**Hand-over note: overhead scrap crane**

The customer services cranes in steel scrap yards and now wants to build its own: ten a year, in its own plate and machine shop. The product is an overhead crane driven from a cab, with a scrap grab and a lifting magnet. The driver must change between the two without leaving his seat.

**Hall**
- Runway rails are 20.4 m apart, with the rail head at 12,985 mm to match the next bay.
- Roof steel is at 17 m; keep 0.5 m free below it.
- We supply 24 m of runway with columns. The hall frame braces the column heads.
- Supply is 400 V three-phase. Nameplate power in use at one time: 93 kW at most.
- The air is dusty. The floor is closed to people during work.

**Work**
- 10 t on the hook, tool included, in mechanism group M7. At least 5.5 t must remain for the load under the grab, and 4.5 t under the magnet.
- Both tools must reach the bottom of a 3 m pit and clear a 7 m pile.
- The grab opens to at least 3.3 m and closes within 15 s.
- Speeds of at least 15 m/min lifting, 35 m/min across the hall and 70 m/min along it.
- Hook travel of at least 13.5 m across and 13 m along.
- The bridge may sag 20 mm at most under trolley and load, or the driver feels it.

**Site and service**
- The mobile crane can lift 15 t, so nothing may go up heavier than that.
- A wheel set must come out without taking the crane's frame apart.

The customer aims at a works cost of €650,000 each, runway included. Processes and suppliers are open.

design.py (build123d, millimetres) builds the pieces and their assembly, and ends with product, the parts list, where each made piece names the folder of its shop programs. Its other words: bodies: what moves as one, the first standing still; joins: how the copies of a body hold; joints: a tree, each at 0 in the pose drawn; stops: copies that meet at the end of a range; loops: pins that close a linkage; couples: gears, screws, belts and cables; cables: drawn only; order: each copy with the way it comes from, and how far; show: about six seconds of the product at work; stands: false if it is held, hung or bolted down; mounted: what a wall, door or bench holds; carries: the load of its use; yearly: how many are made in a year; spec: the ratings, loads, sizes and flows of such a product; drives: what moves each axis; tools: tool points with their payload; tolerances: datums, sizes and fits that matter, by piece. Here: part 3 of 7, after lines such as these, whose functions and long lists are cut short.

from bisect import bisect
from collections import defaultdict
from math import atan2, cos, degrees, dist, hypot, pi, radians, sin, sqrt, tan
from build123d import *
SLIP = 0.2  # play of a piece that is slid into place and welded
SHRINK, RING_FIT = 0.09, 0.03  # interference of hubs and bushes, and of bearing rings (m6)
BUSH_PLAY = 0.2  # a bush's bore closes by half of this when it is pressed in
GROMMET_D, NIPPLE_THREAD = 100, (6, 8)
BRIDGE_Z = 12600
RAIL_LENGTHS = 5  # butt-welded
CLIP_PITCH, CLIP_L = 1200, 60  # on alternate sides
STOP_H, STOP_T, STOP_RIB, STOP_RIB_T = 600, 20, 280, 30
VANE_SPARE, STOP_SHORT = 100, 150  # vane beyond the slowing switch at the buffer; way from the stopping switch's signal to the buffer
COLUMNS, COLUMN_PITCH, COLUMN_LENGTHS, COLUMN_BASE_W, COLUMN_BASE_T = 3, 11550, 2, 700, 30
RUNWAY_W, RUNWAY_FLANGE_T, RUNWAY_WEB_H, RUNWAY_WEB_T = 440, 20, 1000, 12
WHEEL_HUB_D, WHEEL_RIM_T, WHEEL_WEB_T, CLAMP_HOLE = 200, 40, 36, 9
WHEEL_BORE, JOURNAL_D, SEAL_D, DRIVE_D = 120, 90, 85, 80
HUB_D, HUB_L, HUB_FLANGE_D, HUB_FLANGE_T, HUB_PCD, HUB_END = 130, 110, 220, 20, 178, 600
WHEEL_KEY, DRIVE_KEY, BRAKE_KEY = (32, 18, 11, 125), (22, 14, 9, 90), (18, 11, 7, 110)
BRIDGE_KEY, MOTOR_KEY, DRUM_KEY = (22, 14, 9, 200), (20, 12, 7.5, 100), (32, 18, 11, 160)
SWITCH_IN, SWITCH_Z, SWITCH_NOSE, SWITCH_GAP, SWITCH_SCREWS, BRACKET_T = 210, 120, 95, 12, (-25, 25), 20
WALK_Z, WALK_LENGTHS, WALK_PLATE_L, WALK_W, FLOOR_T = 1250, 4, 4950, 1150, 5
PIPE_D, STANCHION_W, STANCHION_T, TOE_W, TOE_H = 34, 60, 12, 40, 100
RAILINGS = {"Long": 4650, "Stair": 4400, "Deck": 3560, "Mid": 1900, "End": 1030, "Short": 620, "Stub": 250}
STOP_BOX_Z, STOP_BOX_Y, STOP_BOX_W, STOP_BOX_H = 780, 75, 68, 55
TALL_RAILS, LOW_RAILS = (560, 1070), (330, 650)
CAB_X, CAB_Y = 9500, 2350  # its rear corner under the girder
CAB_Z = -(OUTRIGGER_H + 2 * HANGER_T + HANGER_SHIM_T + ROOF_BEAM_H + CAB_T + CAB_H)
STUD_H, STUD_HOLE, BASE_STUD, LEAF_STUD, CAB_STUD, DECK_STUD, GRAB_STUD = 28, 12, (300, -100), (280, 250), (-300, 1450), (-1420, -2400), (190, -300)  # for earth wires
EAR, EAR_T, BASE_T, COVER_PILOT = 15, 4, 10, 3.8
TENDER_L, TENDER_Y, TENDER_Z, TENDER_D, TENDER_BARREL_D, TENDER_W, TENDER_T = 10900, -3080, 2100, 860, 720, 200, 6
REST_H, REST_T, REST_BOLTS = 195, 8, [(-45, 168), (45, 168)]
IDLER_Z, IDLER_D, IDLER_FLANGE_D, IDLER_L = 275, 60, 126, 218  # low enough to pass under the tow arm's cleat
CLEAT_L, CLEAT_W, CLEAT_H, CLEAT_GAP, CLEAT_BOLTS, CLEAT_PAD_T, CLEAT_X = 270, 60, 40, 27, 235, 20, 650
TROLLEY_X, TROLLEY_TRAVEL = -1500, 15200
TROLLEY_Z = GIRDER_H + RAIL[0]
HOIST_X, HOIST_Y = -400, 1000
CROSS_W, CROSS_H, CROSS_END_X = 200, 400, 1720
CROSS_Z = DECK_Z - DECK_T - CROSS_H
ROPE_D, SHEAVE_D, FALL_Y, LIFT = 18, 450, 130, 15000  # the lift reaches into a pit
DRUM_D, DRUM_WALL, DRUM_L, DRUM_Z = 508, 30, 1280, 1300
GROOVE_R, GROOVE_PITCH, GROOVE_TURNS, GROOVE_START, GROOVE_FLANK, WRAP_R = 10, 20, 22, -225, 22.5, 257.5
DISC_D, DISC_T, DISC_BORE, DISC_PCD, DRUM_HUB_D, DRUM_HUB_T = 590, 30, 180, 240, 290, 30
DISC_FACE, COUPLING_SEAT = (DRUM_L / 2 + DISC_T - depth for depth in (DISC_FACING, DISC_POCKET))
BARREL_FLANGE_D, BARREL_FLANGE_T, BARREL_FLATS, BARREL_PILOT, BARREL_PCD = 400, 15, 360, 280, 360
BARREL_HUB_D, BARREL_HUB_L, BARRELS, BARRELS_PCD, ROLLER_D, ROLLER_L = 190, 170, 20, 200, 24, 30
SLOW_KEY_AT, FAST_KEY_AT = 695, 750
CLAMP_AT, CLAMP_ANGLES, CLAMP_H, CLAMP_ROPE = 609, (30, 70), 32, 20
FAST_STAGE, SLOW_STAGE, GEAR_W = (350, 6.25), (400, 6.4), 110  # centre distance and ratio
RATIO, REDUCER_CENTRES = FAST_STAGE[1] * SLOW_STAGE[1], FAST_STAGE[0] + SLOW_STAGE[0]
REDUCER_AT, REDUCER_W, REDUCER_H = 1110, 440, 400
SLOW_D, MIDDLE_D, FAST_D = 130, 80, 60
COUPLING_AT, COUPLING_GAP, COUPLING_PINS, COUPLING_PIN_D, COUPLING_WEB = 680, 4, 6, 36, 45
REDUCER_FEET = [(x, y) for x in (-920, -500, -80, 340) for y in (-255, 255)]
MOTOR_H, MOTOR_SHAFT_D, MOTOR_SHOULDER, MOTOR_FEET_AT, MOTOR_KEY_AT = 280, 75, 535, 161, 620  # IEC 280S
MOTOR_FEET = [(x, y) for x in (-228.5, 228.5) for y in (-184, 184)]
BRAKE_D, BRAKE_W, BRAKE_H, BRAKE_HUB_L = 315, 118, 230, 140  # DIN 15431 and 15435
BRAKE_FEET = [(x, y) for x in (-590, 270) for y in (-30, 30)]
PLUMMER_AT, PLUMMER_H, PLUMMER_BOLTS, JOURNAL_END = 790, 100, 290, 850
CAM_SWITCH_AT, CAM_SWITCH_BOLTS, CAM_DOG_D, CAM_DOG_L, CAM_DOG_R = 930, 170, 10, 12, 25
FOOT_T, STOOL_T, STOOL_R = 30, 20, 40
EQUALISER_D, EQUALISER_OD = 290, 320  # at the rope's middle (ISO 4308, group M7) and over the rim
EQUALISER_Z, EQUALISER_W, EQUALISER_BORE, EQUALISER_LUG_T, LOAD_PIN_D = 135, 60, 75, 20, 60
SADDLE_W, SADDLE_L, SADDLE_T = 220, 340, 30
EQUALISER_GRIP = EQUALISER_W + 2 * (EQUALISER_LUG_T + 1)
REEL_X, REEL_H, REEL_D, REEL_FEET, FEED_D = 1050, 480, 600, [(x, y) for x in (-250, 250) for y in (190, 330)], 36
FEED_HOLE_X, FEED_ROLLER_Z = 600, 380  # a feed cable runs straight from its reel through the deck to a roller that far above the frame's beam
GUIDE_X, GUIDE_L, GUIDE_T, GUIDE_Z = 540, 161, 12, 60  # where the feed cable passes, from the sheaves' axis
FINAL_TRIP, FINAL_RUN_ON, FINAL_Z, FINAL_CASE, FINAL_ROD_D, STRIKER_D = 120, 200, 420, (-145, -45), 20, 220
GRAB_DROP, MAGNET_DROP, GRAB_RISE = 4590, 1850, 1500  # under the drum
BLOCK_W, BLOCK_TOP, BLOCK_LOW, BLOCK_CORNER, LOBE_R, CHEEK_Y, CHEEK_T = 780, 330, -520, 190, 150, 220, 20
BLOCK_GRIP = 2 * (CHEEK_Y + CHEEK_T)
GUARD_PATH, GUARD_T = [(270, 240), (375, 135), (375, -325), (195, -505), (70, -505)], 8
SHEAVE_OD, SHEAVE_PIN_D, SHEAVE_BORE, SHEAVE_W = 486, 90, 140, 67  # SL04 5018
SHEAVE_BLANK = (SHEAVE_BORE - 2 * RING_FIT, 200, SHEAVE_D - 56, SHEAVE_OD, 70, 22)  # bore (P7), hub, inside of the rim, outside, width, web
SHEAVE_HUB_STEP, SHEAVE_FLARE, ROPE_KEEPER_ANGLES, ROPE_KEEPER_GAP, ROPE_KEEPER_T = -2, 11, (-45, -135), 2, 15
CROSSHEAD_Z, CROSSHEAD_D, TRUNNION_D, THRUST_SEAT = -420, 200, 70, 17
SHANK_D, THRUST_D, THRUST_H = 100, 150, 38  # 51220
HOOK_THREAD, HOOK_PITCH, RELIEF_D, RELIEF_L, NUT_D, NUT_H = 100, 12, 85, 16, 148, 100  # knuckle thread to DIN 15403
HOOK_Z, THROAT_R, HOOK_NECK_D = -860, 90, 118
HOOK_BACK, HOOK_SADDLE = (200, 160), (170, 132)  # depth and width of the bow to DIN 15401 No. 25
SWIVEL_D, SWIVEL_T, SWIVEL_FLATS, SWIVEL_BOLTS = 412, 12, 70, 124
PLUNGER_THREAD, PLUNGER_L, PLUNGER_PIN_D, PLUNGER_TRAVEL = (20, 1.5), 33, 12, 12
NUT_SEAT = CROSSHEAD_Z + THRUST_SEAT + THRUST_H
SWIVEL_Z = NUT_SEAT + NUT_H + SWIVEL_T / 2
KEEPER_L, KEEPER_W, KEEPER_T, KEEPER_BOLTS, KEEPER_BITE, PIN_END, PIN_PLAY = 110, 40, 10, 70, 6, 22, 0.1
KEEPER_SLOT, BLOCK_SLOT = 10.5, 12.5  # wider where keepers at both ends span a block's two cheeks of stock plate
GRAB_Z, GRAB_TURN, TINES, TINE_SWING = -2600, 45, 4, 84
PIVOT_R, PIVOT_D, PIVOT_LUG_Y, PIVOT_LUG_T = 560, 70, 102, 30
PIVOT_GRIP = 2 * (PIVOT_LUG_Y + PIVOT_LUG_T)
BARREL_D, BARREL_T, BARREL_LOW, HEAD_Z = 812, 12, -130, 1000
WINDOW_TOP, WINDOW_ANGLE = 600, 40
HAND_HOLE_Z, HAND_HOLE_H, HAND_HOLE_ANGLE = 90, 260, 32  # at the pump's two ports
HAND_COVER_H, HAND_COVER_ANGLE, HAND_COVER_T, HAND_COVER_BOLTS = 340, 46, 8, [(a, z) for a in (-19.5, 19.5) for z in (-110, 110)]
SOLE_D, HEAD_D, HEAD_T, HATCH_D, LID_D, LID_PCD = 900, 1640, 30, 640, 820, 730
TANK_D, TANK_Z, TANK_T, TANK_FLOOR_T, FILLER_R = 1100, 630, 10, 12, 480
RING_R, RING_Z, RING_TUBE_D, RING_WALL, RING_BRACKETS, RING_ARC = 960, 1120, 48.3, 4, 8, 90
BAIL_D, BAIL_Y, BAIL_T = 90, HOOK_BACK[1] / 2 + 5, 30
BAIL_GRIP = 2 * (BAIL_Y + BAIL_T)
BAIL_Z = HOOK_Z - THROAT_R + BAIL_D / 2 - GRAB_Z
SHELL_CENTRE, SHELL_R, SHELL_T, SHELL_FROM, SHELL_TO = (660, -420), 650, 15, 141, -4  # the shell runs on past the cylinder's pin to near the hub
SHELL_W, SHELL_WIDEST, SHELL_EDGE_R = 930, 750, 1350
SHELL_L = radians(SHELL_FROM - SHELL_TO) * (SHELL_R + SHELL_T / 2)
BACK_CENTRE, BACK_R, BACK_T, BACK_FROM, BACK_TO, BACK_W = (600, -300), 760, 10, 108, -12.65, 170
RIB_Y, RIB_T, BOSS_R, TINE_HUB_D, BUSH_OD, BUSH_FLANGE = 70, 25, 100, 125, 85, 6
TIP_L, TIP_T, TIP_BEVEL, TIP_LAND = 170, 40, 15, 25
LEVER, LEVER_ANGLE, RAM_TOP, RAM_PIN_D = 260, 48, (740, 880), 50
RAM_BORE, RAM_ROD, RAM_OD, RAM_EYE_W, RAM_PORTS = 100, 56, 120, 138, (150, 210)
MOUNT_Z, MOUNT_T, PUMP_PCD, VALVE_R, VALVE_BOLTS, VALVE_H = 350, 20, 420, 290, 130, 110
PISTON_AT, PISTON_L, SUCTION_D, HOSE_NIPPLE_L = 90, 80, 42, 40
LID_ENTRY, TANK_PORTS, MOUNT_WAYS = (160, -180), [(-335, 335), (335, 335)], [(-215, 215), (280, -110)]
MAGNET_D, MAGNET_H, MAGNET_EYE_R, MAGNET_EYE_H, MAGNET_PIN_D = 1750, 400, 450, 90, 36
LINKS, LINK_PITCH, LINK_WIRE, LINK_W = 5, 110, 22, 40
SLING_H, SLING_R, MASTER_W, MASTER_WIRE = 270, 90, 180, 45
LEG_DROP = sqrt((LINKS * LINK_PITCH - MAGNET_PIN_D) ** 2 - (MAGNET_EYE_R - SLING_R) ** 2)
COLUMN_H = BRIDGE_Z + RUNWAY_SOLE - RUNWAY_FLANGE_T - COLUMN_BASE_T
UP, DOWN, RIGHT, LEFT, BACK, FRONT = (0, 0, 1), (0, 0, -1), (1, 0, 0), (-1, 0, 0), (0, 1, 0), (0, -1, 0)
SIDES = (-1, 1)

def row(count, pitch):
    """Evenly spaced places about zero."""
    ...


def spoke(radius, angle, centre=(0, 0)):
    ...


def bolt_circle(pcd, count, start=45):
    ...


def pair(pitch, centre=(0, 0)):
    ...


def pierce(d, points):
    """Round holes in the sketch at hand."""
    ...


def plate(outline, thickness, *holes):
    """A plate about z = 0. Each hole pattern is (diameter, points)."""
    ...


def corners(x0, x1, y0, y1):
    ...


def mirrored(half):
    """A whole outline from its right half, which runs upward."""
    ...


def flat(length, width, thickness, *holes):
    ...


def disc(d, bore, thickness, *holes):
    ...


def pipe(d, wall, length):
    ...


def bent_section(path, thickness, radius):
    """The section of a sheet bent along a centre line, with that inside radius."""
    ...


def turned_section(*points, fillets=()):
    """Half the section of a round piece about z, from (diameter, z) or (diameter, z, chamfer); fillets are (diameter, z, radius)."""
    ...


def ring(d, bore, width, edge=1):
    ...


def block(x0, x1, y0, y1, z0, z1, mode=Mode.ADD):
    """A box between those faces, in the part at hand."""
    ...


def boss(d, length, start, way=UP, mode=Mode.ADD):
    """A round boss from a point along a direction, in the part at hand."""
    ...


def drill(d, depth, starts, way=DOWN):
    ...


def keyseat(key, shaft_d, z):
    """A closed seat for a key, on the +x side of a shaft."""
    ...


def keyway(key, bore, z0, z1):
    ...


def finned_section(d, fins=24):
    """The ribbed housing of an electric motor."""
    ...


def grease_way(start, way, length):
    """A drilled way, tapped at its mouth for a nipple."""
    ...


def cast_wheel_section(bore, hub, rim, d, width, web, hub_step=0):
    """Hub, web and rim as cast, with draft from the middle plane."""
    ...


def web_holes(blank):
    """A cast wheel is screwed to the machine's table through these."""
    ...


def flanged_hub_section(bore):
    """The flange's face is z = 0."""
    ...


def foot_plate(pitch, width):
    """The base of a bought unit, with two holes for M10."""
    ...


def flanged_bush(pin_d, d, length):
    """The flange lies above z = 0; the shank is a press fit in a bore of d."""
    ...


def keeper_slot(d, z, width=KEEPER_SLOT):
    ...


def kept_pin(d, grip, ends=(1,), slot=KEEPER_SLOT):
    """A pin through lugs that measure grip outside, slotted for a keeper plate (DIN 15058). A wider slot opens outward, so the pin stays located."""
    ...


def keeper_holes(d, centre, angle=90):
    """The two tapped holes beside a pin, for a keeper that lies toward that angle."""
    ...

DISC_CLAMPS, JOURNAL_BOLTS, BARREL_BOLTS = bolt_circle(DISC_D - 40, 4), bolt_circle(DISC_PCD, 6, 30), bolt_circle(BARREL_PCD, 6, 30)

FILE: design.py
def coupling_barrels(play=0, mode=Mode.ADD):
    """The hardened rollers between hub and housing, in the part at hand. Their crown is."""
    for p in bolt_circle(BARRELS_PCD, BARRELS, 0):
        boss(ROLLER_D + play, ROLLER_L + 40 * play, (*p, COUPLING_SEAT - ROLLER_L - 20 * play), UP, mode)


def make_drum_hub():
    """Of the barrel coupling; it is shrunk and keyed on the reducer's shaft."""
    start = SLOW_KEY_AT - BARREL_HUB_L / 2
    with BuildPart() as part:
        with Locations((0, 0, start)):
            add(ring(BARREL_HUB_D, SLOW_D - SHRINK, BARREL_HUB_L))
        coupling_barrels()
        keyway(DRUM_KEY, SLOW_D, start, start + BARREL_HUB_L)
    return part.part


def make_barrel_housing():
    """It carries and turns the drum, and lets it rock and slide on the hub."""
    with BuildPart() as part:
        with BuildSketch(Plane.XY.offset(COUPLING_SEAT)):
            Circle(BARREL_FLANGE_D / 2)
            Rectangle(BARREL_FLATS, BARREL_FLANGE_D, mode=Mode.INTERSECT)
            pierce(19, BARREL_BOLTS)
        extrude(amount=BARREL_FLANGE_T)
        revolve(turned_section((0, COUPLING_SEAT - 45), (BARREL_PILOT - 0.1, COUPLING_SEAT - 45, 2), (BARREL_PILOT - 0.1, COUPLING_SEAT + 30, 2), (0, COUPLING_SEAT + 30)), Axis.Z)
        drill(BARREL_HUB_D + 2, 75, [(0, 0, COUPLING_SEAT + 30)])
        coupling_barrels(SLIP, Mode.SUBTRACT)
    return part.part


def make_drum_journal():
    """A pilot in the drum's disc and a flange on it, from z = 0 outward."""
    pilot, seat, shoulder, end = DISC_BORE - 0.1, JOURNAL_D + RING_FIT, PLUMMER_AT - 40 - DISC_FACE, JOURNAL_END - DISC_FACE
    with BuildPart() as part:
        revolve(turned_section((pilot, -25, 1), (pilot, 0), (DRUM_HUB_D, 0, 1), (DRUM_HUB_D, DRUM_HUB_T, 1), (108, DRUM_HUB_T), (108, shoulder, 1),
                               (seat, shoulder), (seat, end, 1), (0, end), (0, -25)), Axis.Z)
        drill(22, DRUM_HUB_T, [(*p, 0) for p in JOURNAL_BOLTS], UP)
        floor = end - CAM_DOG_L - 3  # of the hole for the cam switch's dog
        revolve(Pos(CAM_DOG_R, 0, 0) * turned_section((0, end), (CAM_DOG_D, end), (CAM_DOG_D, floor), (0, floor - 0.3 * CAM_DOG_D)), Axis((CAM_DOG_R, 0, 0), UP), mode=Mode.SUBTRACT)
    return part.part


def make_rope_clamp():
    with BuildPart() as part:
        block(-30, 30, -30, 30, 0, CLAMP_H)
        for s in SIDES:
            block(-30, 30, s * (CLAMP_ROPE - ROPE_D / 2), s * 30, 0, ROPE_D - 3, Mode.SUBTRACT)
        drill(17.5, CLAMP_H, [(0, 0, 0)], UP)
    return part.part


def make_plummer_block():
    with BuildPart() as part:
        with BuildSketch(Plane.XZ):
            Circle(98)
            Polygon(*mirrored([(110, -PLUMMER_H), (96, 0)]), align=None)
            pierce(124.4, [(0, 0)])
        extrude(amount=38, both=True)
        block(-175, 175, -50, 50, -PLUMMER_H, FOOT_T - PLUMMER_H)
        drill(22, FOOT_T, [(*p, -PLUMMER_H) for p in pair(PLUMMER_BOLTS)], UP)
    return part.part


def make_plummer_inner_ring():
    return ring(124, JOURNAL_D, 80)


def make_cam_switch():
    with BuildPart() as part:
        block(-60, 60, -55, 55, 0, PLUMMER_H + 70)
        fillet(part.edges().filter_by(Axis.Y).group_by(Axis.Z)[-1], 30)
        foot_plate(CAM_SWITCH_BOLTS, 80)
        drill(20.4, 35.2, [(0, 55, PLUMMER_H)], FRONT)
    return part.part


def make_cam_switch_shaft():
    """Its dog reaches into the drum's journal, so it can neither slip nor unscrew."""
    with BuildPart() as part:
        boss(20, CAM_SWITCH_AT - JOURNAL_END - 20, (0, 0, 0))
        boss(2 * (CAM_DOG_R + CAM_DOG_D), 10, (0, 0, 0))
        boss(CAM_DOG_D - SLIP, CAM_DOG_L, (CAM_DOG_R, 0, 0), DOWN)
    return part.part


def make_reducer():
    """A two-stage helical reducer, split at its shafts; the slow shaft is the y axis."""
    half, middle, fast = REDUCER_W / 2, -SLOW_STAGE[0], -REDUCER_CENTRES
    with BuildPart() as part:
        with BuildSketch(Plane.XZ) as side:
            Polygon((fast - 200, -REDUCER_H), (380, -REDUCER_H), (380, 240), (170, 450), (-170, 450), (fast - 200, 190), align=None)
            fillet(side.vertices().filter_by_position(Axis.Y, 100, 500), 150)
        extrude(amount=half - 50, both=True)
        block(fast - 240, 420, 10 - half, half - 10, -22, 22)  # joint flange
        block(fast - 220, 390, -half - 65, half + 65, -REDUCER_H, FOOT_T - REDUCER_H)
        for x, d in ((0, 300), (middle, 220), (fast, 190)):  # bearing covers and their ribs
            boss(d, REDUCER_W, (x, -half, 0), BACK)
            block(x - 10, x + 10, 15 - half, half - 15, -REDUCER_H, 0)
        block(-100, 100, -100, 100, 440, 462)  # inspection lid
        boss(40, 50, (0, 0, 462))  # breather
        extrude(offset(side.sketch, -15, mode=Mode.PRIVATE), amount=half - 65, both=True, mode=Mode.SUBTRACT)
        drill(MIDDLE_D + 0.4, REDUCER_W - 40, [(middle, 20 - half, 0)], BACK)
        drill(SLOW_D + 0.4, REDUCER_W, [(0, -half, 0)], BACK)
        drill(FAST_D + 0.4, REDUCER_W, [(fast, -half, 0)], BACK)
        drill(22, FOOT_T, [(*p, -REDUCER_H) for p in REDUCER_FEET], UP)
    return part.part


def pitch_circles(stage):
    """Of pinion and wheel."""
    centres, ratio = stage
    return [2 * centres * share / (1 + ratio) - 0.5 for share in (1, ratio)]


def reducer_shaft(d, start, end, gears, *key):
    """The fast stage lies on the inner side of the case's middle, the slow stage on the outer."""
    with BuildPart() as part:
        revolve(turned_section((0, start), (d, start, 2), (d, end), (0, end)), Axis.Z)
        for s, pitch_d in gears:
            boss(pitch_d, GEAR_W, (0, 0, REDUCER_AT + 20 * s), (0, 0, s))
        if key:
            keyseat(key[0], d, key[1])
    return part.part


def make_slow_shaft():
    return reducer_shaft(SLOW_D, SLOW_KEY_AT - BARREL_HUB_L / 2, REDUCER_AT + REDUCER_W / 2, [(1, pitch_circles(SLOW_STAGE)[1])], DRUM_KEY, SLOW_KEY_AT)


def make_middle_shaft():
    reach = REDUCER_W / 2 - 20
    return reducer_shaft(MIDDLE_D, REDUCER_AT - reach, REDUCER_AT + reach, [(-1, pitch_circles(FAST_STAGE)[1]), (1, pitch_circles(SLOW_STAGE)[0])])


def make_fast_shaft():
    return reducer_shaft(FAST_D, COUPLING_AT + 5, REDUCER_AT + REDUCER_W / 2, [(-1, pitch_circles(FAST_STAGE)[0])], BRAKE_KEY, FAST_KEY_AT)


def make_brake_drum():
    """The reducer's half of the flexible coupling."""
    bore, inside = FAST_D - RING_FIT, BRAKE_D - 30
    with BuildPart() as part:
        revolve(turned_section((bore, 0, 1), (BRAKE_D, 0, 1), (BRAKE_D, BRAKE_W, 1), (inside, BRAKE_W), (inside, COUPLING_WEB), (110, COUPLING_WEB), (110, BRAKE_HUB_L, 1), (bore, BRAKE_HUB_L, 1)), Axis.Z)
        keyway(BRAKE_KEY, FAST_D, 0, BRAKE_HUB_L)
        drill(COUPLING_PIN_D + SLIP, COUPLING_WEB, [(*p, 0) for p in bolt_circle(HUB_PCD, COUPLING_PINS)], UP)
    return part.part


def make_motor_coupling():
    """The motor's half, which goes on warm; its pins carry rubber bushes, which lie in the brake drum's web."""
    bore = MOTOR_SHAFT_D - RING_FIT
    with BuildPart() as part:
        revolve(flanged_hub_section(bore), Axis.Z)
        keyway(MOTOR_KEY, MOTOR_SHAFT_D, -HUB_L, 0)
        for p in bolt_circle(HUB_PCD, COUPLING_PINS):
            boss(COUPLING_PIN_D, COUPLING_WEB, (*p, 0))
    return part.part

def make_thruster_brake():
    """Two shoes on upright arms, closed by a spring tube and opened by the thruster. They are drawn lifted."""
    lining = BRAKE_D / 2 + 1
    with BuildPart() as part:
        with BuildSketch(Plane.XZ):
            Circle(lining + 30)
            Rectangle(2 * BRAKE_D, 190, mode=Mode.INTERSECT)
            Circle(lining, mode=Mode.SUBTRACT)
        extrude(amount=55, both=True)
        block(-620, 300, -58, 58, -BRAKE_H, 20 - BRAKE_H)
        for s in SIDES:
            block(s * 170, s * 220, -35, 35, 20 - BRAKE_H, 290)
        boss(24, 400, (-200, 0, 250), RIGHT)  # tie rod
        block(-480, -170, -25, 25, 290, 330)  # lever
        boss(60, BRAKE_H + 280, (-330, 0, 15 - BRAKE_H))  # spring tube
        boss(130, 400, (-460, 0, 15 - BRAKE_H))  # thruster
        boss(30, BRAKE_H + 280, (-460, 0, 15 - BRAKE_H))
        drill(17.5, 20, [(*p, -BRAKE_H) for p in BRAKE_FEET], UP)
    return part.part


def make_hoist_motor():
    """Frame 280S about the y axis, its shaft's shoulder at y = 0, with fan cowl and encoder."""
    feet = MOTOR_FEET_AT - MOTOR_SHOULDER
    with BuildPart() as part:
        extrude(Plane.XZ.offset(90) * finned_section(540, 32), amount=580)
        revolve(Rot(90, 0, 0) * turned_section((0, 2), (200, 2), (480, 50), (480, 90), (0, 90)), Axis.Y)
        revolve(Rot(90, 0, 0) * turned_section((0, 670), (545, 670), (545, 880, 50), (100, 880), (100, 950), (0, 950)), Axis.Y)
        block(-130, 130, -380, -130, 220, 390)  # terminal box
        for s in SIDES:
            block(s * 130, s * 275, feet - 225, feet + 225, -MOTOR_H, FOOT_T - MOTOR_H)
            block(s * 130, s * 165, feet - 225, feet + 225, -MOTOR_H, -170)
        drill(24, FOOT_T, [(x, feet + y, -MOTOR_H) for x, y in MOTOR_FEET], UP)
        drill(MOTOR_SHAFT_D + 0.4, 200, [(0, 0, 0)], FRONT)
    return part.part


def make_motor_shaft():
    with BuildPart() as part:
        revolve(turned_section((0, MOTOR_SHOULDER - 195), (MOTOR_SHAFT_D, MOTOR_SHOULDER - 195), (MOTOR_SHAFT_D, COUPLING_AT - 5, 2), (0, COUPLING_AT - 5)), Axis.Z)
        keyseat(MOTOR_KEY, MOTOR_SHAFT_D, MOTOR_KEY_AT)
    return part.part


def groove_section(pitch_d, rim_d, flare=0):
    """A sheave's rope groove: a round bottom between flanks that open by 45 degrees, and may flare at the mouth."""
    centre, mouth = (pitch_d / 2 + GROOVE_R - ROPE_D / 2, 0), rim_d / 2 - flare
    x, z = spoke(GROOVE_R, 90 + GROOVE_FLANK, centre)
    lip = z + (mouth - x) * tan(radians(GROOVE_FLANK))
    side = [(x, z), (mouth, lip), (mouth + flare + GROOVE_R, lip + flare + GROOVE_R)]
    with BuildSketch(Plane.XZ) as sketch:
        with Locations(centre):
            Circle(GROOVE_R)
        Polygon(*[(x, -z) for x, z in side], *reversed(side), align=None)
    return sketch.sketch


def make_equaliser():
    half = EQUALISER_W / 2
    with BuildPart() as part:
        revolve(turned_section((EQUALISER_BORE, -half, 1), (EQUALISER_OD, -half, 1), (EQUALISER_OD, half, 1), (EQUALISER_BORE, half, 1)), Axis.Z)
        revolve(groove_section(EQUALISER_D, EQUALISER_OD), Axis.Z, mode=Mode.SUBTRACT)
    return part.part


def make_equaliser_bush():
    return ring(EQUALISER_BORE + SHRINK, LOAD_PIN_D + BUSH_PLAY, EQUALISER_W)


def make_equaliser_lug():
    outline = mirrored([(50, -70), (70, -40), (140, CROSS_Z - SADDLE_T - EQUALISER_Z)])
    return plate(outline, EQUALISER_LUG_T, (LOAD_PIN_D, [(0, 0)]), (12, keeper_holes(LOAD_PIN_D, (0, 0))))


def make_equaliser_saddle():
    """It takes the lugs' pull out to both side walls of the cross girder."""
    return flat(SADDLE_W, SADDLE_L, SADDLE_T)


FINAL_REACH = (SHEAVE_D - CROSS_W) / 2 - BRACKET_T  # from the switch's foot to its rod


def make_final_limit():
    """Its rod slides along y."""
    low, top = FINAL_CASE
    with BuildPart() as part:
        block(-30, 30, low, top, 0, FINAL_REACH + 35)
        fillet(part.edges().filter_by(Axis.Y).group_by(Axis.Z)[-1], 15)
        block(-30, 30, top, 45, 0, 30)
        drill(6.6, 30, [(0, z, 0) for z in SWITCH_SCREWS], UP)
        drill(FINAL_ROD_D + SLIP, top - low, [(0, low, FINAL_REACH)], BACK)
    return part.part


def make_striker(drop):
    """It hangs by its weight on its collar, over a lobe of the block whose highest place is that far under the drum."""
    foot, collar = DRUM_Z - drop + BLOCK_TOP + LOBE_R + FINAL_TRIP, FINAL_Z + FINAL_CASE[1]
    with BuildPart() as part:
        revolve(turned_section((0, foot), (STRIKER_D, foot, 3), (STRIKER_D, foot + 10), (FINAL_ROD_D, foot + 10), (FINAL_ROD_D, collar), (36, collar), (36, collar + 15), (0, collar + 15)), Axis.Z)
    return part.part


def make_load_pin():
    return kept_pin(LOAD_PIN_D, EQUALISER_GRIP)


def make_reel_stand():
    """The reel's foot, spring case and slip-ring housing; the reel's axis is y."""
    with BuildPart() as part:
        block(-290, 290, 150, 370, -REEL_H, 15 - REEL_H)
        with BuildSketch(Plane.XZ.offset(-150)):
            Polygon(*mirrored([(200, 15 - REEL_H), (110, 0)]), align=None)
        extrude(amount=-30)
        boss(380, 140, (0, 100, 0), BACK)
        boss(260, 240, (0, 240, 0), BACK)
        drill(60.4, 130, [(0, 100, 0)], BACK)
        drill(13.5, 15, [(*p, -REEL_H) for p in REEL_FEET], UP)
    return part.part


def make_reel_drum():
    """The cable's inner end goes through a window in the barrel to the shaft."""
    rim = REEL_D + 240
    with BuildPart() as part:
        revolve(turned_section((0, -90), (rim, -90), (rim, -82), (REEL_D, -82), (REEL_D, 82), (rim, 82), (rim, 90), (60, 90), (60, 225), (0, 225)), Axis.Z)
        Cylinder(REEL_D / 2 - 6, 164, mode=Mode.SUBTRACT)
        block(-230, 230, -REEL_D, 0, -82, 0, Mode.SUBTRACT)
    return part.part


# Hook blocks


def make_block_cheek():
    half = BLOCK_W / 2
    with BuildPart() as part:
        with BuildSketch():
            Polygon(*mirrored([(half - BLOCK_CORNER, BLOCK_LOW), (half, BLOCK_LOW + BLOCK_CORNER), (half, BLOCK_TOP - BLOCK_CORNER), (half - BLOCK_CORNER, BLOCK_TOP)]), align=None)
            with Locations((0, BLOCK_TOP)):
                Circle(LOBE_R)
            for d, centre in ((SHEAVE_PIN_D, (0, 0)), (TRUNNION_D, (0, CROSSHEAD_Z))):
                pierce(d, [centre])
                pierce(12, keeper_holes(d, centre))
            pierce(PLUNGER_THREAD[0], [(0, SWIVEL_Z)])
        extrude(amount=CHEEK_T / 2, both=True)
    return part.part


def make_block_guard():
    with BuildPart() as part:
        extrude(bent_section(GUARD_PATH, GUARD_T, 1.5 * GUARD_T), amount=CHEEK_Y, both=True)
    return part.part


def make_rope_keeper():
    """Holds the slack rope in the grooves when the load is set down."""
    return flat(2 * CHEEK_Y, 60, ROPE_KEEPER_T)


def make_cable_guide():
    """The grab's feed cable runs through its eye."""
    with BuildPart() as part:
        with BuildSketch():
            Circle(90)
            Rectangle(GUIDE_L, 180, align=(Align.MAX, Align.CENTER))
            pierce(GROMMET_D, [(0, 0)])
        extrude(amount=GUIDE_T / 2, both=True)
    return part.part


def make_frame_cable_guide():
    """On the inside of the frame's beam, it holds a feed cable's roller above the highest place of the block's guide."""
    return plate(corners(-80, 80, IDLER_Z - FEED_ROLLER_Z - 30, REST_H), REST_T, (10, REST_BOLTS))


def make_sheave():
    with BuildPart() as part:
        revolve(cast_wheel_section(*SHEAVE_BLANK, SHEAVE_HUB_STEP), Axis.Z)
        revolve(groove_section(SHEAVE_D, SHEAVE_OD, SHEAVE_FLARE), Axis.Z, mode=Mode.SUBTRACT)
        drill(CLAMP_HOLE, SHEAVE_W, [(*p, SHEAVE_W / 2) for p in web_holes(SHEAVE_BLANK)])
    return part.part


def make_sheave_bearing_inner():
    return ring(115, SHEAVE_PIN_D, SHEAVE_W)


def make_sheave_bearing_outer():
    return ring(SHEAVE_BORE, 115.2, SHEAVE_W - 1)


def make_middle_spacer():
    return ring(108, SHEAVE_PIN_D + 0.5, 2 * FALL_Y - SHEAVE_W)


def make_outer_spacer():
    return ring(108, SHEAVE_PIN_D + 0.5, CHEEK_Y - FALL_Y - SHEAVE_W / 2)


def make_sheave_pin():
    return kept_pin(SHEAVE_PIN_D, BLOCK_GRIP, SIDES, BLOCK_SLOT)


def make_crosshead():
    end, trunnion = BLOCK_GRIP / 2 + PIN_END, TRUNNION_D - PIN_PLAY
    with BuildPart() as part:
        revolve(turned_section((0, -end), (trunnion, -end, 2), (trunnion, -CHEEK_Y), (CROSSHEAD_D, -CHEEK_Y, 2), (CROSSHEAD_D, CHEEK_Y, 2),
                               (trunnion, CHEEK_Y), (trunnion, end, 2), (0, end)), Axis.Z)
        drill(THRUST_D + 1, CROSSHEAD_D, [(THRUST_SEAT, 0, 0)], RIGHT)
        drill(SHANK_D + 2, CROSSHEAD_D, [(THRUST_SEAT, 0, 0)], LEFT)
        for s in SIDES:
            keeper_slot(TRUNNION_D, s * (BLOCK_GRIP + KEEPER_T) / 2, BLOCK_SLOT)
    return part.part


def make_thrust_housing_washer():
    return ring(THRUST_D, SHANK_D + 2, THRUST_H / 2)


def make_thrust_shaft_washer():
    return ring(THRUST_D - 2, SHANK_D, THRUST_H / 2)


def make_hook():
    """A forged shank hook, DIN 15401 No. 25, with its safety latch, in the block's coordinates."""
    # Sections round the throat: angle, depth, width
    bow = [(150, 192, 156), (165, 198, 159), (180, *HOOK_BACK), (195, 199, 158), (210, 196, 155), (240, 184, 144), (270, *HOOK_SADDLE), (300, 154, 120), (330, 130, 102), (350, 108, 88)]
    # Sections of the neck and of the tip: x, height over the throat's middle, lean, depth, width
    neck = [(0, 330, 0, HOOK_NECK_D, HOOK_NECK_D), (-5, 295, 10, 124, 120), (-34, 238, 24, 142, 130), (-88, 174, 30, 166, 142)]
    tip = [(142, 45, -190, 78, 66), (148, 112, -190, 40, 40)]
    seat, end, collar = NUT_SEAT, NUT_SEAT + NUT_H + SWIVEL_T, CROSSHEAD_Z - CROSSHEAD_D / 2 - 0.5
    with BuildPart() as part:
        for x, z, lean, depth, width in neck + [(*spoke(THROAT_R + depth / 2, a), 180 - a, depth, width) for a, depth, width in bow] + tip:
            with BuildSketch(Plane((x, 0, HOOK_Z + z), x_dir=(cos(radians(lean)), 0, -sin(radians(lean))), z_dir=(sin(radians(lean)), 0, cos(radians(lean))))):
                RectangleRounded(depth, width, 0.42 * width)
        loft()
        revolve(turned_section((0, HOOK_Z + 320), (HOOK_NECK_D + 16, HOOK_Z + 320), (HOOK_NECK_D + 16, collar), (SHANK_D, collar), (SHANK_D, seat), (RELIEF_D, seat),
                               (RELIEF_D, seat + RELIEF_L), (HOOK_THREAD, seat + RELIEF_L), (HOOK_THREAD, end, 2), (0, end),
                               fillets=[(RELIEF_D, z, 7) for z in (seat, seat + RELIEF_L)]), Axis.Z)
        for s in SIDES:
            block(s * SWIVEL_FLATS / 2, s * HOOK_THREAD, -HOOK_THREAD, HOOK_THREAD, end - SWIVEL_T - 2, end, Mode.SUBTRACT)
        with BuildSketch(Plane.XZ):
            Polygon((128, HOOK_Z + 92), (138, HOOK_Z + 98), (46, HOOK_Z + 276), (36, HOOK_Z + 270), align=None)
        extrude(amount=12, both=True)
    return part.part


def make_hook_nut():
    with BuildPart() as part:
        add(ring(NUT_D, HOOK_THREAD, NUT_H, 3))
        drill(10, 24, [(*p, NUT_H) for p in pair(SWIVEL_BOLTS)])
    return part.part


def swivel_disc(turn):
    """It sits on the flats of the hook's shank and locks the nut. A plunger in its one notch keeps the hook at that turn."""
    with BuildPart() as part:
        with BuildSketch():
            Circle(SWIVEL_D / 2)
            with BuildSketch(mode=Mode.SUBTRACT):
                Circle(HOOK_THREAD / 2 + SLIP)
                Rectangle(SWIVEL_FLATS + SLIP, SWIVEL_D, mode=Mode.INTERSECT)
            pierce(12, pair(SWIVEL_BOLTS))
            with PolarLocations(SWIVEL_D / 2, 1, 90 - turn):
                Rectangle(2 * PLUNGER_TRAVEL + 6, PLUNGER_PIN_D + 2 * SLIP, mode=Mode.SUBTRACT)
        extrude(amount=SWIVEL_T / 2, both=True)
    return part.part


def make_grab_swivel_disc():
    return swivel_disc(GRAB_TURN)


def make_magnet_swivel_disc():
    return swivel_disc(0)


def make_plunger_body():
    with BuildPart() as part:
        with BuildSketch():
            RegularPolygon(11, 6, major_radius=False)
        extrude(amount=10)
        boss(PLUNGER_THREAD[0], PLUNGER_L, (0, 0, 0), DOWN)
        drill(PLUNGER_PIN_D + 0.06, PLUNGER_L + 10, [(0, 0, 10)])
    return part.part


def make_plunger_pin():
    tip = -PLUNGER_L - PLUNGER_TRAVEL
    with BuildPart() as part:
        revolve(turned_section((0, tip), (PLUNGER_PIN_D, tip, 1), (PLUNGER_PIN_D, 10), (20, 10), (20, 20), (33, 28), (33, 42, 5), (0, 42)), Axis.Z)
    return part.part


# Grab

LEVER_AT = spoke(LEVER, LEVER_ANGLE)
RAM_L = dist(RAM_TOP, (PIVOT_R + LEVER_AT[0], LEVER_AT[1]))
RAM_STROKE = dist(RAM_TOP, spoke(LEVER, LEVER_ANGLE - TINE_SWING, (PIVOT_R, 0))) - RAM_L
RAM_GRIP = 2 * (RIB_Y + RIB_T)
WINDOW_TURNS = [(i + 0.5) * 360 / TINES for i in range(TINES)]
HAND_HOLE_TURNS = WINDOW_TURNS[1::2]


def barrel_sector(inner, outer, z0, z1, turn, angle, mode=Mode.ADD):
    """A part of a ring about z, with its middle toward that turn, in the part at hand."""
    with BuildSketch(Plane.XZ.rotated((0, 0, turn - angle / 2))) as section:
        Polygon(*corners(inner, outer, z0, z1), align=None)
    revolve(section.sketch, Axis.Z, angle, mode=mode)


def make_grab_barrel():
    """The upper course, which stands on the pump's mount."""
    with BuildPart() as part:
        add(pipe(BARREL_D, BARREL_T, HEAD_Z - MOUNT_Z))
        for turn in WINDOW_TURNS:
            barrel_sector(BARREL_D / 4, BARREL_D, 0, WINDOW_TOP - MOUNT_Z, turn, WINDOW_ANGLE, Mode.SUBTRACT)
    return part.part


def make_lower_barrel():
    """The lower course, with a hand hole for each of the pump's unions."""
    middle = HAND_HOLE_Z - BARREL_LOW
    with BuildPart() as part:
        add(pipe(BARREL_D, BARREL_T, MOUNT_Z - MOUNT_T - BARREL_LOW))
        for turn in HAND_HOLE_TURNS:
            barrel_sector(BARREL_D / 4, BARREL_D, middle - HAND_HOLE_H / 2, middle + HAND_HOLE_H / 2, turn, HAND_HOLE_ANGLE, Mode.SUBTRACT)
            for angle, z in HAND_COVER_BOLTS:
                drill(12, 2 * BARREL_T, [(*spoke(BARREL_D / 2, turn + angle), middle + z)], (*spoke(-1, turn + angle), 0))
    return part.part


def make_hand_hole_cover():
    outer = BARREL_D / 2 + HAND_COVER_T
    with BuildPart() as part:
        barrel_sector(BARREL_D / 2, outer, -HAND_COVER_H / 2, HAND_COVER_H / 2, 0, HAND_COVER_ANGLE)
        for angle, z in HAND_COVER_BOLTS:
            drill(14, 2 * HAND_COVER_T, [(*spoke(outer, angle), z)], (*spoke(-1, angle), 0))
    return part.part


def make_grab_sole():
    return disc(SOLE_D, 50, HEAD_T)


def make_grab_head():
    return disc(HEAD_D, HATCH_D, HEAD_T, (24, bolt_circle(LID_PCD, 8, 22.5) + [spoke(FILLER_R, WINDOW_TURNS[0])]))


def make_grab_lid():
    return disc(LID_D, 60, HEAD_T, (26, bolt_circle(LID_PCD, 8, 22.5)), (60, [LID_ENTRY]))


def make_tank_floor():
    """One of two halves, which are set against the barrel from the sides."""
    with BuildPart() as part:
        add(disc(TANK_D + 40, BARREL_D + SLIP, TANK_FLOOR_T, (SUCTION_D, TANK_PORTS)))
        split(bisect_by=Plane.YZ, keep=Keep.TOP)
    return part.part


def make_tank_wall():
    return pipe(TANK_D, TANK_T, HEAD_Z - TANK_Z - TANK_FLOOR_T)


def make_filler_breather():
    with BuildPart() as part:
        revolve(turned_section((0, -25), (24, -25), (24, 0), (40, 0), (40, 25), (76, 25), (76, 70, 6), (0, 70)), Axis.Z)
    return part.part


def make_hose_nipple():
    return ring(SUCTION_D - SLIP, SUCTION_D - 10, HOSE_NIPPLE_L)


def make_lid_gland():
    """Takes the reel's pull off the motor's terminals."""
    bore = FEED_D - 1
    with BuildPart() as part:
        revolve(turned_section((bore, -HEAD_T), (60 - SLIP, -HEAD_T, 1), (60 - SLIP, 0), (76, 0), (76, 60, 4), (bore, 60, 8)), Axis.Z)
    return part.part


def make_pump_mount():
    """Welded between the two courses of the barrel."""
    valve = [spoke(s * VALVE_BOLTS / 2, WINDOW_TURNS[0] + 90, spoke(VALVE_R, WINDOW_TURNS[0])) for s in SIDES]
    return disc(BARREL_D, 281, MOUNT_T, (16, bolt_circle(PUMP_PCD, 4, 0)), (10, valve), (80, MOUNT_WAYS), (STUD_HOLE, [GRAB_STUD]))


def make_motor_pump():
    """An upright motor of frame 180 on a bell housing, with the piston pump under it."""
    with BuildPart() as part:
        revolve(turned_section((0, -170), (200, -170), (280, -20), (280, 0), (460, 0), (460, 20), (340, 20), (340, 70), (0, 70)), Axis.Z)
        extrude(Pos(0, 0, 70) * finned_section(355), amount=380)
        revolve(turned_section((0, 450), (358, 450), (358, 590, 30), (0, 590)), Axis.Z)
        block(-85, 85, -85, 85, -400, -170)
        with Locations(Rot(0, 0, WINDOW_TURNS[-1])):
            block(150, 260, -80, 80, 290, 440)  # terminal box
        drill(17.5, 20, [(*p, 0) for p in bolt_circle(PUMP_PCD, 4, 0)], UP)
    return part.part


def make_valve_block():
    with BuildPart() as part:
        block(-45, 45, -85, 85, 0, VALVE_H)
        block(-25, 25, -40, 40, VALVE_H, VALVE_H + 50)  # directional valve
        drill(11, VALVE_H, [(0, y, 0) for y in row(2, VALVE_BOLTS)], UP)
    return part.part


def lug(outline, centre, radius, thickness, d):
    """A plate with a round eye for a pin, and the holes for its keeper."""
    with BuildPart() as part:
        with BuildSketch():
            Polygon(*outline, align=None)
            with Locations(centre):
                Circle(radius)
            pierce(d, [centre])
            pierce(12, keeper_holes(d, centre))
        extrude(amount=thickness / 2, both=True)
    return part.part


def make_pivot_lug():
    root, eye = sqrt((BARREL_D / 2) ** 2 - PIVOT_LUG_Y ** 2), (PIVOT_R, 0)
    return lug([(root, BARREL_LOW), (PIVOT_R, BARREL_LOW), spoke(-BARREL_LOW, 15, eye), (TANK_D / 2 - 30, TANK_Z), (root, TANK_Z)], eye, -BARREL_LOW, PIVOT_LUG_T, PIVOT_D)


def make_ram_lug():
    """It runs down the tank's wall as a gusset under the head."""
    root, low = sqrt((TANK_D / 2) ** 2 - RIB_Y ** 2), TANK_Z + TANK_FLOOR_T
    return lug([(root, HEAD_Z), (root, low), (root + 15, low), spoke(70, -45, RAM_TOP), spoke(70, 0, RAM_TOP), (RAM_TOP[0] + 70, HEAD_Z)], RAM_TOP, 70, RIB_T, RAM_PIN_D)


def make_bail_lug():
    eye = (0, BAIL_Z)
    return lug(mirrored([(260, HEAD_Z + 2 * HEAD_T), spoke(105, 14, eye)]), eye, 105, BAIL_T, BAIL_D)


def make_ring_bracket():
    """The guard ring lies in its hollow."""
    top = HEAD_Z + HEAD_T
    with BuildPart() as part:
        with BuildSketch():
            Polygon((HEAD_D / 2 - 160, top), (RING_R - 20, top), (RING_R + 40, RING_Z - 40), (RING_R + 40, RING_Z - 5), (HEAD_D / 2 - 80, RING_Z - 5), align=None)
            pierce(RING_TUBE_D + SLIP, [(RING_R, RING_Z)])
        extrude(amount=6, both=True)
    return part.part


def make_guard_ring():
    """One of the arcs that are welded together to a ring."""
    with BuildPart() as part:
        with BuildSketch(Plane.XZ):
            with Locations((RING_R, 0)):
                Circle(RING_TUBE_D / 2)
                Circle(RING_TUBE_D / 2 - RING_WALL, mode=Mode.SUBTRACT)
        revolve(axis=Axis.Z, revolution_arc=RING_ARC)
    return part.part


def shell_half_width(along):
    """Each edge of the shell's blank is one arc."""
    return SHELL_W / 2 - SHELL_EDGE_R + sqrt(SHELL_EDGE_R ** 2 - (along - SHELL_WIDEST) ** 2)


def make_tine_shell():
    """A leaf-shaped plate rolled about the z axis."""
    sections = 24
    with BuildPart() as part:
        for i in range(sections + 1):
            angle = SHELL_FROM + (SHELL_TO - SHELL_FROM) * i / sections
            with BuildSketch(Plane.XZ.rotated((0, 0, angle))):
                with Locations((SHELL_R + SHELL_T / 2, 0)):
                    Rectangle(SHELL_T, 2 * shell_half_width(SHELL_L * i / sections))
        loft()
    return part.part


def make_tine_back():
    with BuildPart() as part:
        with BuildSketch(Plane.XZ.rotated((0, 0, BACK_TO))):
            with Locations((BACK_R + BACK_T / 2, 0)):
                Rectangle(BACK_T, BACK_W)
        revolve(axis=Axis.Z, revolution_arc=BACK_FROM - BACK_TO)
    return part.part


def make_tine_rib():
    """A crescent between shell and back, with the pivot at the origin. All three end square against the tip."""
    seat = SHELL_R + SHELL_T
    root, toe = spoke(seat, SHELL_FROM, SHELL_CENTRE), spoke(seat, SHELL_TO, SHELL_CENTRE)
    apart = Vector(SHELL_CENTRE) - Vector(BACK_CENTRE)
    lead = apart.dot(Vector(spoke(1, SHELL_TO)))
    nose, shoulder = spoke(sqrt(lead ** 2 + BACK_R ** 2 - apart.length ** 2) - lead, SHELL_TO, SHELL_CENTRE), spoke(BACK_R, BACK_FROM + 14, BACK_CENTRE)
    with BuildPart() as part:
        with BuildSketch():
            with BuildLine():
                ThreePointArc(root, spoke(seat, 60, SHELL_CENTRE), toe)
                Line(toe, nose)
                ThreePointArc(nose, spoke(BACK_R, 60, BACK_CENTRE), shoulder)
                Line(shoulder, spoke(BOSS_R, 136))
                ThreePointArc(spoke(BOSS_R, 136), spoke(BOSS_R, 220), spoke(BOSS_R, 310))
                Line(spoke(BOSS_R, 310), root)
            make_face()
            pierce(TINE_HUB_D + SLIP, [(0, 0)])
            pierce(RAM_PIN_D, [LEVER_AT])
            pierce(12, keeper_holes(RAM_PIN_D, LEVER_AT, LEVER_ANGLE))
        extrude(amount=RIB_T / 2, both=True)
    return part.part


def tine_tip_blank():
    return plate([(0, -105), (TIP_L, -25), (TIP_L, 25), (0, 105)], TIP_T)


def make_tine_tip():
    """Bevelled on both faces to a blunt point."""
    heel = TIP_L - (TIP_T - TIP_LAND) / 2 / tan(radians(TIP_BEVEL))
    with BuildPart() as part:
        add(tine_tip_blank())
        with BuildSketch(Plane.XZ):
            Polygon((TIP_L, TIP_LAND / 2), (TIP_L, TIP_T / 2), (heel, TIP_T / 2), align=None)
            mirror(about=Plane.XZ)
        extrude(amount=105, both=True, mode=Mode.SUBTRACT)
    return part.part


def make_tine_hub():
    """Grease goes in between the two bushes."""
    with BuildPart() as part:
        add(ring(TINE_HUB_D, BUSH_OD, RAM_GRIP))
        grease_way((0, -TINE_HUB_D / 2, RAM_GRIP / 2), BACK, TINE_HUB_D / 2)
    return part.part


def make_tine_bush():
    return flanged_bush(PIVOT_D, BUSH_OD, 70)


def make_pivot_pin():
    return kept_pin(PIVOT_D, PIVOT_GRIP)


def make_ram_pin():
    return kept_pin(RAM_PIN_D, RAM_GRIP)


def make_bail_pin():
    return kept_pin(BAIL_D, BAIL_GRIP)


def ram_eye():
    boss(90, RAM_EYE_W, (0, -RAM_EYE_W / 2, 0), BACK)
    drill(RAM_PIN_D, RAM_EYE_W, [(0, -RAM_EYE_W / 2, 0)], BACK)


def make_cylinder_barrel():
    """Its eye is at the origin and its rod points along z; a pipe brings the rod side's port up beside the other."""
    gland = RAM_L - 90
    with BuildPart() as part:
        revolve(turned_section((0, 30), (RAM_OD, 30, 15), (RAM_OD, gland, 4), (RAM_ROD + 0.2, gland), (RAM_ROD + 0.2, PISTON_AT + PISTON_L + RAM_STROKE),
                               (RAM_BORE, PISTON_AT + PISTON_L + RAM_STROKE), (RAM_BORE, PISTON_AT), (0, PISTON_AT)), Axis.Z)
        ram_eye()
        block(-20, 20, 55, 90, RAM_PORTS[0] - 25, RAM_PORTS[1] + 25)
        boss(18, gland - 60 - RAM_PORTS[1], (*spoke(RAM_OD / 2 + 5, 55), RAM_PORTS[1]))
    return part.part


def make_cylinder_rod():
    """Its eye is at the origin and its piston lies toward -z."""
    crown = PISTON_AT - RAM_L
    with BuildPart() as part:
        revolve(turned_section((0, crown), (RAM_BORE - 0.2, crown), (RAM_BORE - 0.2, crown + PISTON_L), (RAM_ROD, crown + PISTON_L), (RAM_ROD, -30), (0, -30)), Axis.Z)
        ram_eye()
    return part.part


# Magnet

SLING_TURNS = (90, 210, 330)


def chain_forks(radius, pin_z, z0, z1):
    """Three pairs of lugs, each with the pin for a leg of the sling."""
    for turn in SLING_TURNS:
        with Locations(Rot(0, 0, turn)):
            for s in SIDES:
                block(radius - 50, radius + 50, s * 15, s * 40, z0, z1)
            boss(MAGNET_PIN_D, 100, (radius, -50, pin_z), BACK)


def make_lifting_magnet():
    """Its top face is z = 0; the wear plate under the coil lies a little above the two poles."""
    with BuildPart() as part:
        revolve(turned_section((0, 0), (MAGNET_D, 0, 40), (MAGNET_D, -MAGNET_H, 15), (MAGNET_D - 240, -MAGNET_H), (MAGNET_D - 260, 15 - MAGNET_H),
                               (680, 15 - MAGNET_H), (660, -MAGNET_H), (200, -MAGNET_H), (180, 60 - MAGNET_H), (0, 60 - MAGNET_H)), Axis.Z)
        chain_forks(MAGNET_EYE_R, MAGNET_EYE_H, 0, MAGNET_EYE_H + 45)
        block(GUIDE_X - 100, GUIDE_X + 100, -100, 100, 0, 130)  # terminal box
    return part.part


def oval_link(length, width, wire):
    """A link in the XZ plane whose inside reaches from z = 0 down to -length."""
    with BuildPart() as part:
        with BuildSketch(Plane.XZ, mode=Mode.PRIVATE) as loop:
            SlotOverall(length + wire, width + wire, rotation=90)
        path = (Pos(0, 0, -length / 2) * loop.sketch).wire()
        with BuildSketch(Plane(path @ 0, z_dir=path % 0)):
            Circle(wire / 2)
        sweep(path=path)
    return part.part


def make_chain_link():
    return oval_link(LINK_PITCH, LINK_W, LINK_WIRE)


def make_sling_bail():
    """An eye for the hook on a head for three chains; their pins are at z = 0."""
    with BuildPart() as part:
        with Locations(Pos(0, 0, SLING_H) * Rot(0, 0, 90)):
            add(oval_link(SLING_H, MASTER_W, MASTER_WIRE))
        split(bisect_by=Plane.XY.offset(65), keep=Keep.TOP)
        boss(2 * SLING_R + 120, 30, (0, 0, 50))
        chain_forks(SLING_R, 0, -45, 50)
    return part.part


# Where each copy lies, what it is joined to, and the order in which it goes on

PLACES, BODIES, JOINS, JOINTS, COUPLES, LOOPS, STOPS, STOP_BOXES = defaultdict(list), defaultdict(list), [], [], [], [], [], {}
XZ, YZ, HALF_TURN, FLIP = Location(Plane.XZ), Location(Plane.YZ), Rot(0, 0, 180), Rot(180, 0, 0)
BOTH_ENDS = (HALF_TURN, Location())
BRIDGE = Pos(0, 0, BRIDGE_Z)
TROLLEY = BRIDGE * Pos(TROLLEY_X, 0, TROLLEY_Z)
CAB = BRIDGE * Pos(CAB_X, CAB_Y, CAB_Z)
TENDER = BRIDGE * Pos(TROLLEY_X / 2, TENDER_Y, TENDER_Z)
HOISTS = {"grab": (-1, GRAB_DROP), "magnet": (1, MAGNET_DROP)}
BLOCKS = {load: TROLLEY * Pos(HOIST_X, side * HOIST_Y, DRUM_Z - drop) for load, (side, drop) in HOISTS.items()}
GRAB = BLOCKS["grab"] * Pos(0, 0, GRAB_Z) * Rot(0, 0, GRAB_TURN)
SLING = BLOCKS["magnet"] * Pos(0, 0, HOOK_Z - THROAT_R - SLING_H + 2)
MAGNET = SLING * Pos(0, 0, -LEG_DROP - MAGNET_EYE_H)
PAY_OUT = pi * WRAP_R / 360  # mm of hook travel for each degree of the drum, on four falls
EMPTY_TURNS = {"grab": round(GRAB_RISE / PAY_OUT / 360), "magnet": 0}


def aim(origin, z, x=None):
    return Location(Plane(origin, x_dir=x, z_dir=z))


def point(frame, *at):
    return [round(v, 3) for v in (frame * Pos(*at)).position]


def direction(frame, way):
    return [round(v, 6) for v in ((frame * Pos(*way)).position - frame.position).normalized()]


class Group:
    """A sub-assembly on one body. Places and ways are given in its frame."""

    def __init__(self, name, body, frame, steps=None):
        self.name, self.body, self.frame, self.steps = name, body, frame, [] if steps is None else steps

    def within(self, place=Location(), body=None):
        """The same sub-assembly, seen from another frame or for another body."""
        return Group(self.name, body or self.body, self.frame * place, self.steps)

    def step(self, names, way, travel):
        if isinstance(way, str):
            self.steps.append({"put": names, "in_place": way})
        elif isinstance(way, list):
            self.steps.append({"put": names, "path": [[v * Vector(move).length for v in direction(self.frame, move)] for move in way]})
        else:
            self.steps.append({"put": names, "from": direction(self.frame, way), "travel": travel})

    def copy(self, piece, place, **joins):
        PLACES[piece].append(self.frame * place)
        name = f"{piece}-{len(PLACES[piece])}"
        BODIES[self.body].append(name)
        for kind, others in joins.items():
            for other in others if isinstance(others, list) else [others]:
                JOINS.append([name, other.plate_at(self.frame * place) if isinstance(other, Strake) else other, kind])
        return name

    def put_all(self, piece, places, way=UP, travel=1500, **joins):
        names = [self.copy(piece, place, **joins) for place in places]
        self.step(names, way, travel)
        return list(names)

    def put(self, piece, place=Location(), way=UP, travel=1500, **joins):
        return self.put_all(piece, [place], way, travel, **joins)[0]

    def bolts(self, d, length, points, z):
        """Bolts that go in along -z, their heads bearing at z."""
        return self.put_all(f"Bolt M{d}x{length}", [Pos(x, y, z) for x, y in points], UP, length + 5)

    def ring_bolts(self, d, length, points, z, aside, away):
        """Bolts round a shaft along z: they come along y, on either side of it."""
        for s in SIDES:
            self.put_all(f"Bolt M{d}x{length}", [Pos(x, y, z) for x, y in points if (x > -1) == (s > 0)], [(0, 0, length + 5), (s * aside, 0, 0), (0, away, 0)])

    def nuts(self, d, points, z):
        """Lock nuts that bear on the underside at z."""
        return self.put_all(f"Lock nut M{d}", [Pos(x, y, z) * FLIP for x, y in points], DOWN, 3 * d)

    def take(self, group, way=UP, travel=3000):
        self.steps.append({"group": group.name, "steps": group.steps})
        self.step(["@" + group.name], way, travel)

    def joint(self, name, kind, moves, at=(0, 0, 0), axis=UP, **more):
        JOINTS.append({"name": name, "type": kind, "on": self.body, "moves": moves, "at": point(self.frame, *at), "axis": direction(self.frame, axis), **more})


class Strake:
    """Plates along x, butt-welded end to end. Each is (piece, length, place)."""

    def __init__(self, group, plates, way=UP, weld=()):
        self.frame, self.ends, self.names = group.frame, [-sum(length for _, length, _ in plates) / 2], []
        for piece, length, place in plates:
            self.names.append(group.put(piece, Pos(self.ends[-1] + length / 2, 0, 0) * place, way, weld=[*weld, *self.names[-1:]]))
            self.ends.append(self.ends[-1] + length)

    def plate_at(self, place):
        return self.names[bisect(self.ends[1:-1], (self.frame.inverse() * place).position.X)]


def join(kind, ones, others):
    JOINS.extend([a, b, kind] for a in ones for b in others)


def fit_keeper(group, d, grip):
    """On the lug at the pin's +z end, in the slot on its +x side."""
    middle = d / 2 - KEEPER_BITE + KEEPER_W / 2
    group.put("Keeper plate", Pos(middle, 0, (grip + KEEPER_T) / 2), [(KEEPER_BITE + 2, 0, 0), (0, 0, 100)])
    group.bolts(12, 25, keeper_holes(d, (0, 0), 0), grip / 2 + KEEPER_T)


def fit_pin(group, piece, d, grip):
    pin = group.put(piece, travel=grip + 100)
    fit_keeper(group, d, grip)
    return pin

def fit_key(group, piece, key, shaft, d, z):
    return group.put(piece, Pos(d / 2 - key[2], 0, z), RIGHT, 40, press=shaft)


def fit_unit(group, piece, place, feet, foot_t=BASE_T, tapped=False):
    """A bought unit on its foot plate, bolted into a thick plate or through a floor."""
    unit = group.put(piece, place, travel=400)
    group.within(place).bolts(10, 20 if tapped else 30, feet, foot_t)
    if not tapped:
        group.within(place).nuts(10, feet, -FLOOR_T)
    return unit


def fit_cleat(group, support):
    """For cables along x, on a face that looks toward +z."""
    across = group.within(Rot(0, 0, 90))
    across.put("Cleat pad", Pos(0, 0, CLEAT_PAD_T / 2), weld=support)
    across.put("Cable cleat", Pos(0, 0, CLEAT_PAD_T))
    across.bolts(10, 55, pair(CLEAT_BOLTS), CLEAT_PAD_T + CLEAT_H)


def fit_plugs(group, piece, tube, length, y, z):
    """In both ends of a tube along +x."""
    for x, way in ((0, LEFT), (length, RIGHT)):
        group.put(piece, aim((x, y, z), way, BACK), way, 30, press=tube)


def fit_switch(group, piece, support):
    """Bolted to a welded bracket."""
    group.put("Switch bracket", Pos(0, 0, BRACKET_T / 2), travel=100, weld=support)
    group.put(piece, Pos(0, 0, BRACKET_T), travel=100)
    group.bolts(6, 40, [(0, z) for z in SWITCH_SCREWS], BRACKET_T + 30)


def fit_railing(group, size, posts, base, low=False, stop=False, way=UP):
    """Stanchions along +x, two pipes threaded through them and, on a floor, a hollow toe board on their +y side, which holds them upright."""
    length = RAILINGS[size]
    fence = Group(f"railing {len(PLACES['Tall stanchion']) + len(PLACES['Low stanchion'])}", group.body, group.frame)
    if size != "Stair":
        base = fence.put(f"{size} toe board", Pos(0, (STANCHION_W + TOE_W) / 2, TOE_H / 2) * YZ, weld=base)
        fit_plugs(fence, "Toe board plug", base, length, (STANCHION_W + TOE_W) / 2, TOE_H / 2)
    spots = [Pos(length / 2 + x, 0, 0) * YZ for x in row(posts, max(length - 200, 170) / (posts - 1))]
    stanchions = fence.put_all("Low stanchion" if low else "Tall stanchion", spots, weld=base)
    for z in LOW_RAILS if low else TALL_RAILS:
        fit_plugs(fence, "Handrail plug", fence.put(f"{size} handrail", aim((0, 0, z), RIGHT), RIGHT, length + 50, weld=stanchions), length, 0, z)
    if stop:
        seat = fence.within(spots[-1] * Pos(0, STOP_BOX_Z, STANCHION_T / 2))
        fit_switch(seat, "Stop box", stanchions[-1])
        seat.put("Emergency stop", Pos(0, STOP_BOX_Y, BRACKET_T + STOP_BOX_H), travel=100)
        STOP_BOXES[group.body] = seat.frame * Pos(0, STOP_BOX_Y, BRACKET_T + STOP_BOX_H / 2)
    group.take(fence, way, 300)


def lay_rail(group, piece, length, flange, vanes):
    """A rail along x on z = 0, with its clips, its end stops, and the vanes for the limit switches."""
    rail = Strake(group, [(piece, length / RAIL_LENGTHS, Location())] * RAIL_LENGTHS)
    spots = row(int(length / CLIP_PITCH), CLIP_PITCH)
    for turn, way, xs in ((Location(), BACK, spots[::2]), (HALF_TURN, FRONT, spots[1::2])):
        group.put_all(piece + " clip", [Pos(x, 0, 0) * turn * YZ for x in xs], way, 300, weld=flange)
    stops = []
    for turn in BOTH_ENDS:
        end = group.within(turn)
        stops.append(end.put(piece + " stop", Pos((length + STOP_T) / 2, 0, 0) * YZ, weld=flange))
        end.put(piece + " stop rib", Pos(length / 2 + STOP_T, 0, 0) * XZ, weld=[flange, stops[-1]])
    if vanes:
        travel, base, vane_l = vanes
        group.put_all(piece + " vane", [Pos(x, 0, 0) * YZ for x in row(2, travel + base + 2 * (VANE_SPARE - SWITCH_IN) - vane_l)], weld=flange)
    return rail, stops


def build_column(beam, x, sole):
    column = Group(f"column {len(PLACES['Column base']) + 1}", beam.body, beam.frame * Pos(x, 0, COLUMN_BASE_T - BRIDGE_Z))
    column.base = column.put("Column base", Pos(0, 0, -COLUMN_BASE_T / 2))
    web, flanges = column.base, [column.base] * 2
    for z in row(COLUMN_LENGTHS, COLUMN_H / COLUMN_LENGTHS):
        storey = column.within(Pos(0, 0, COLUMN_H / 2 + z))
        web = storey.put("Column web", YZ, weld=web)
        flanges = [storey.put("Column flange", Pos(0, s * (RUNWAY_W - RUNWAY_FLANGE_T) / 2, 0) * XZ, (0, s, 0), weld=[web, below]) for s, below in zip(SIDES, flanges)]
    column.put("Column cap", Pos(0, 0, COLUMN_H + RUNWAY_FLANGE_T / 2), weld=[web, *flanges, sole])
    return column
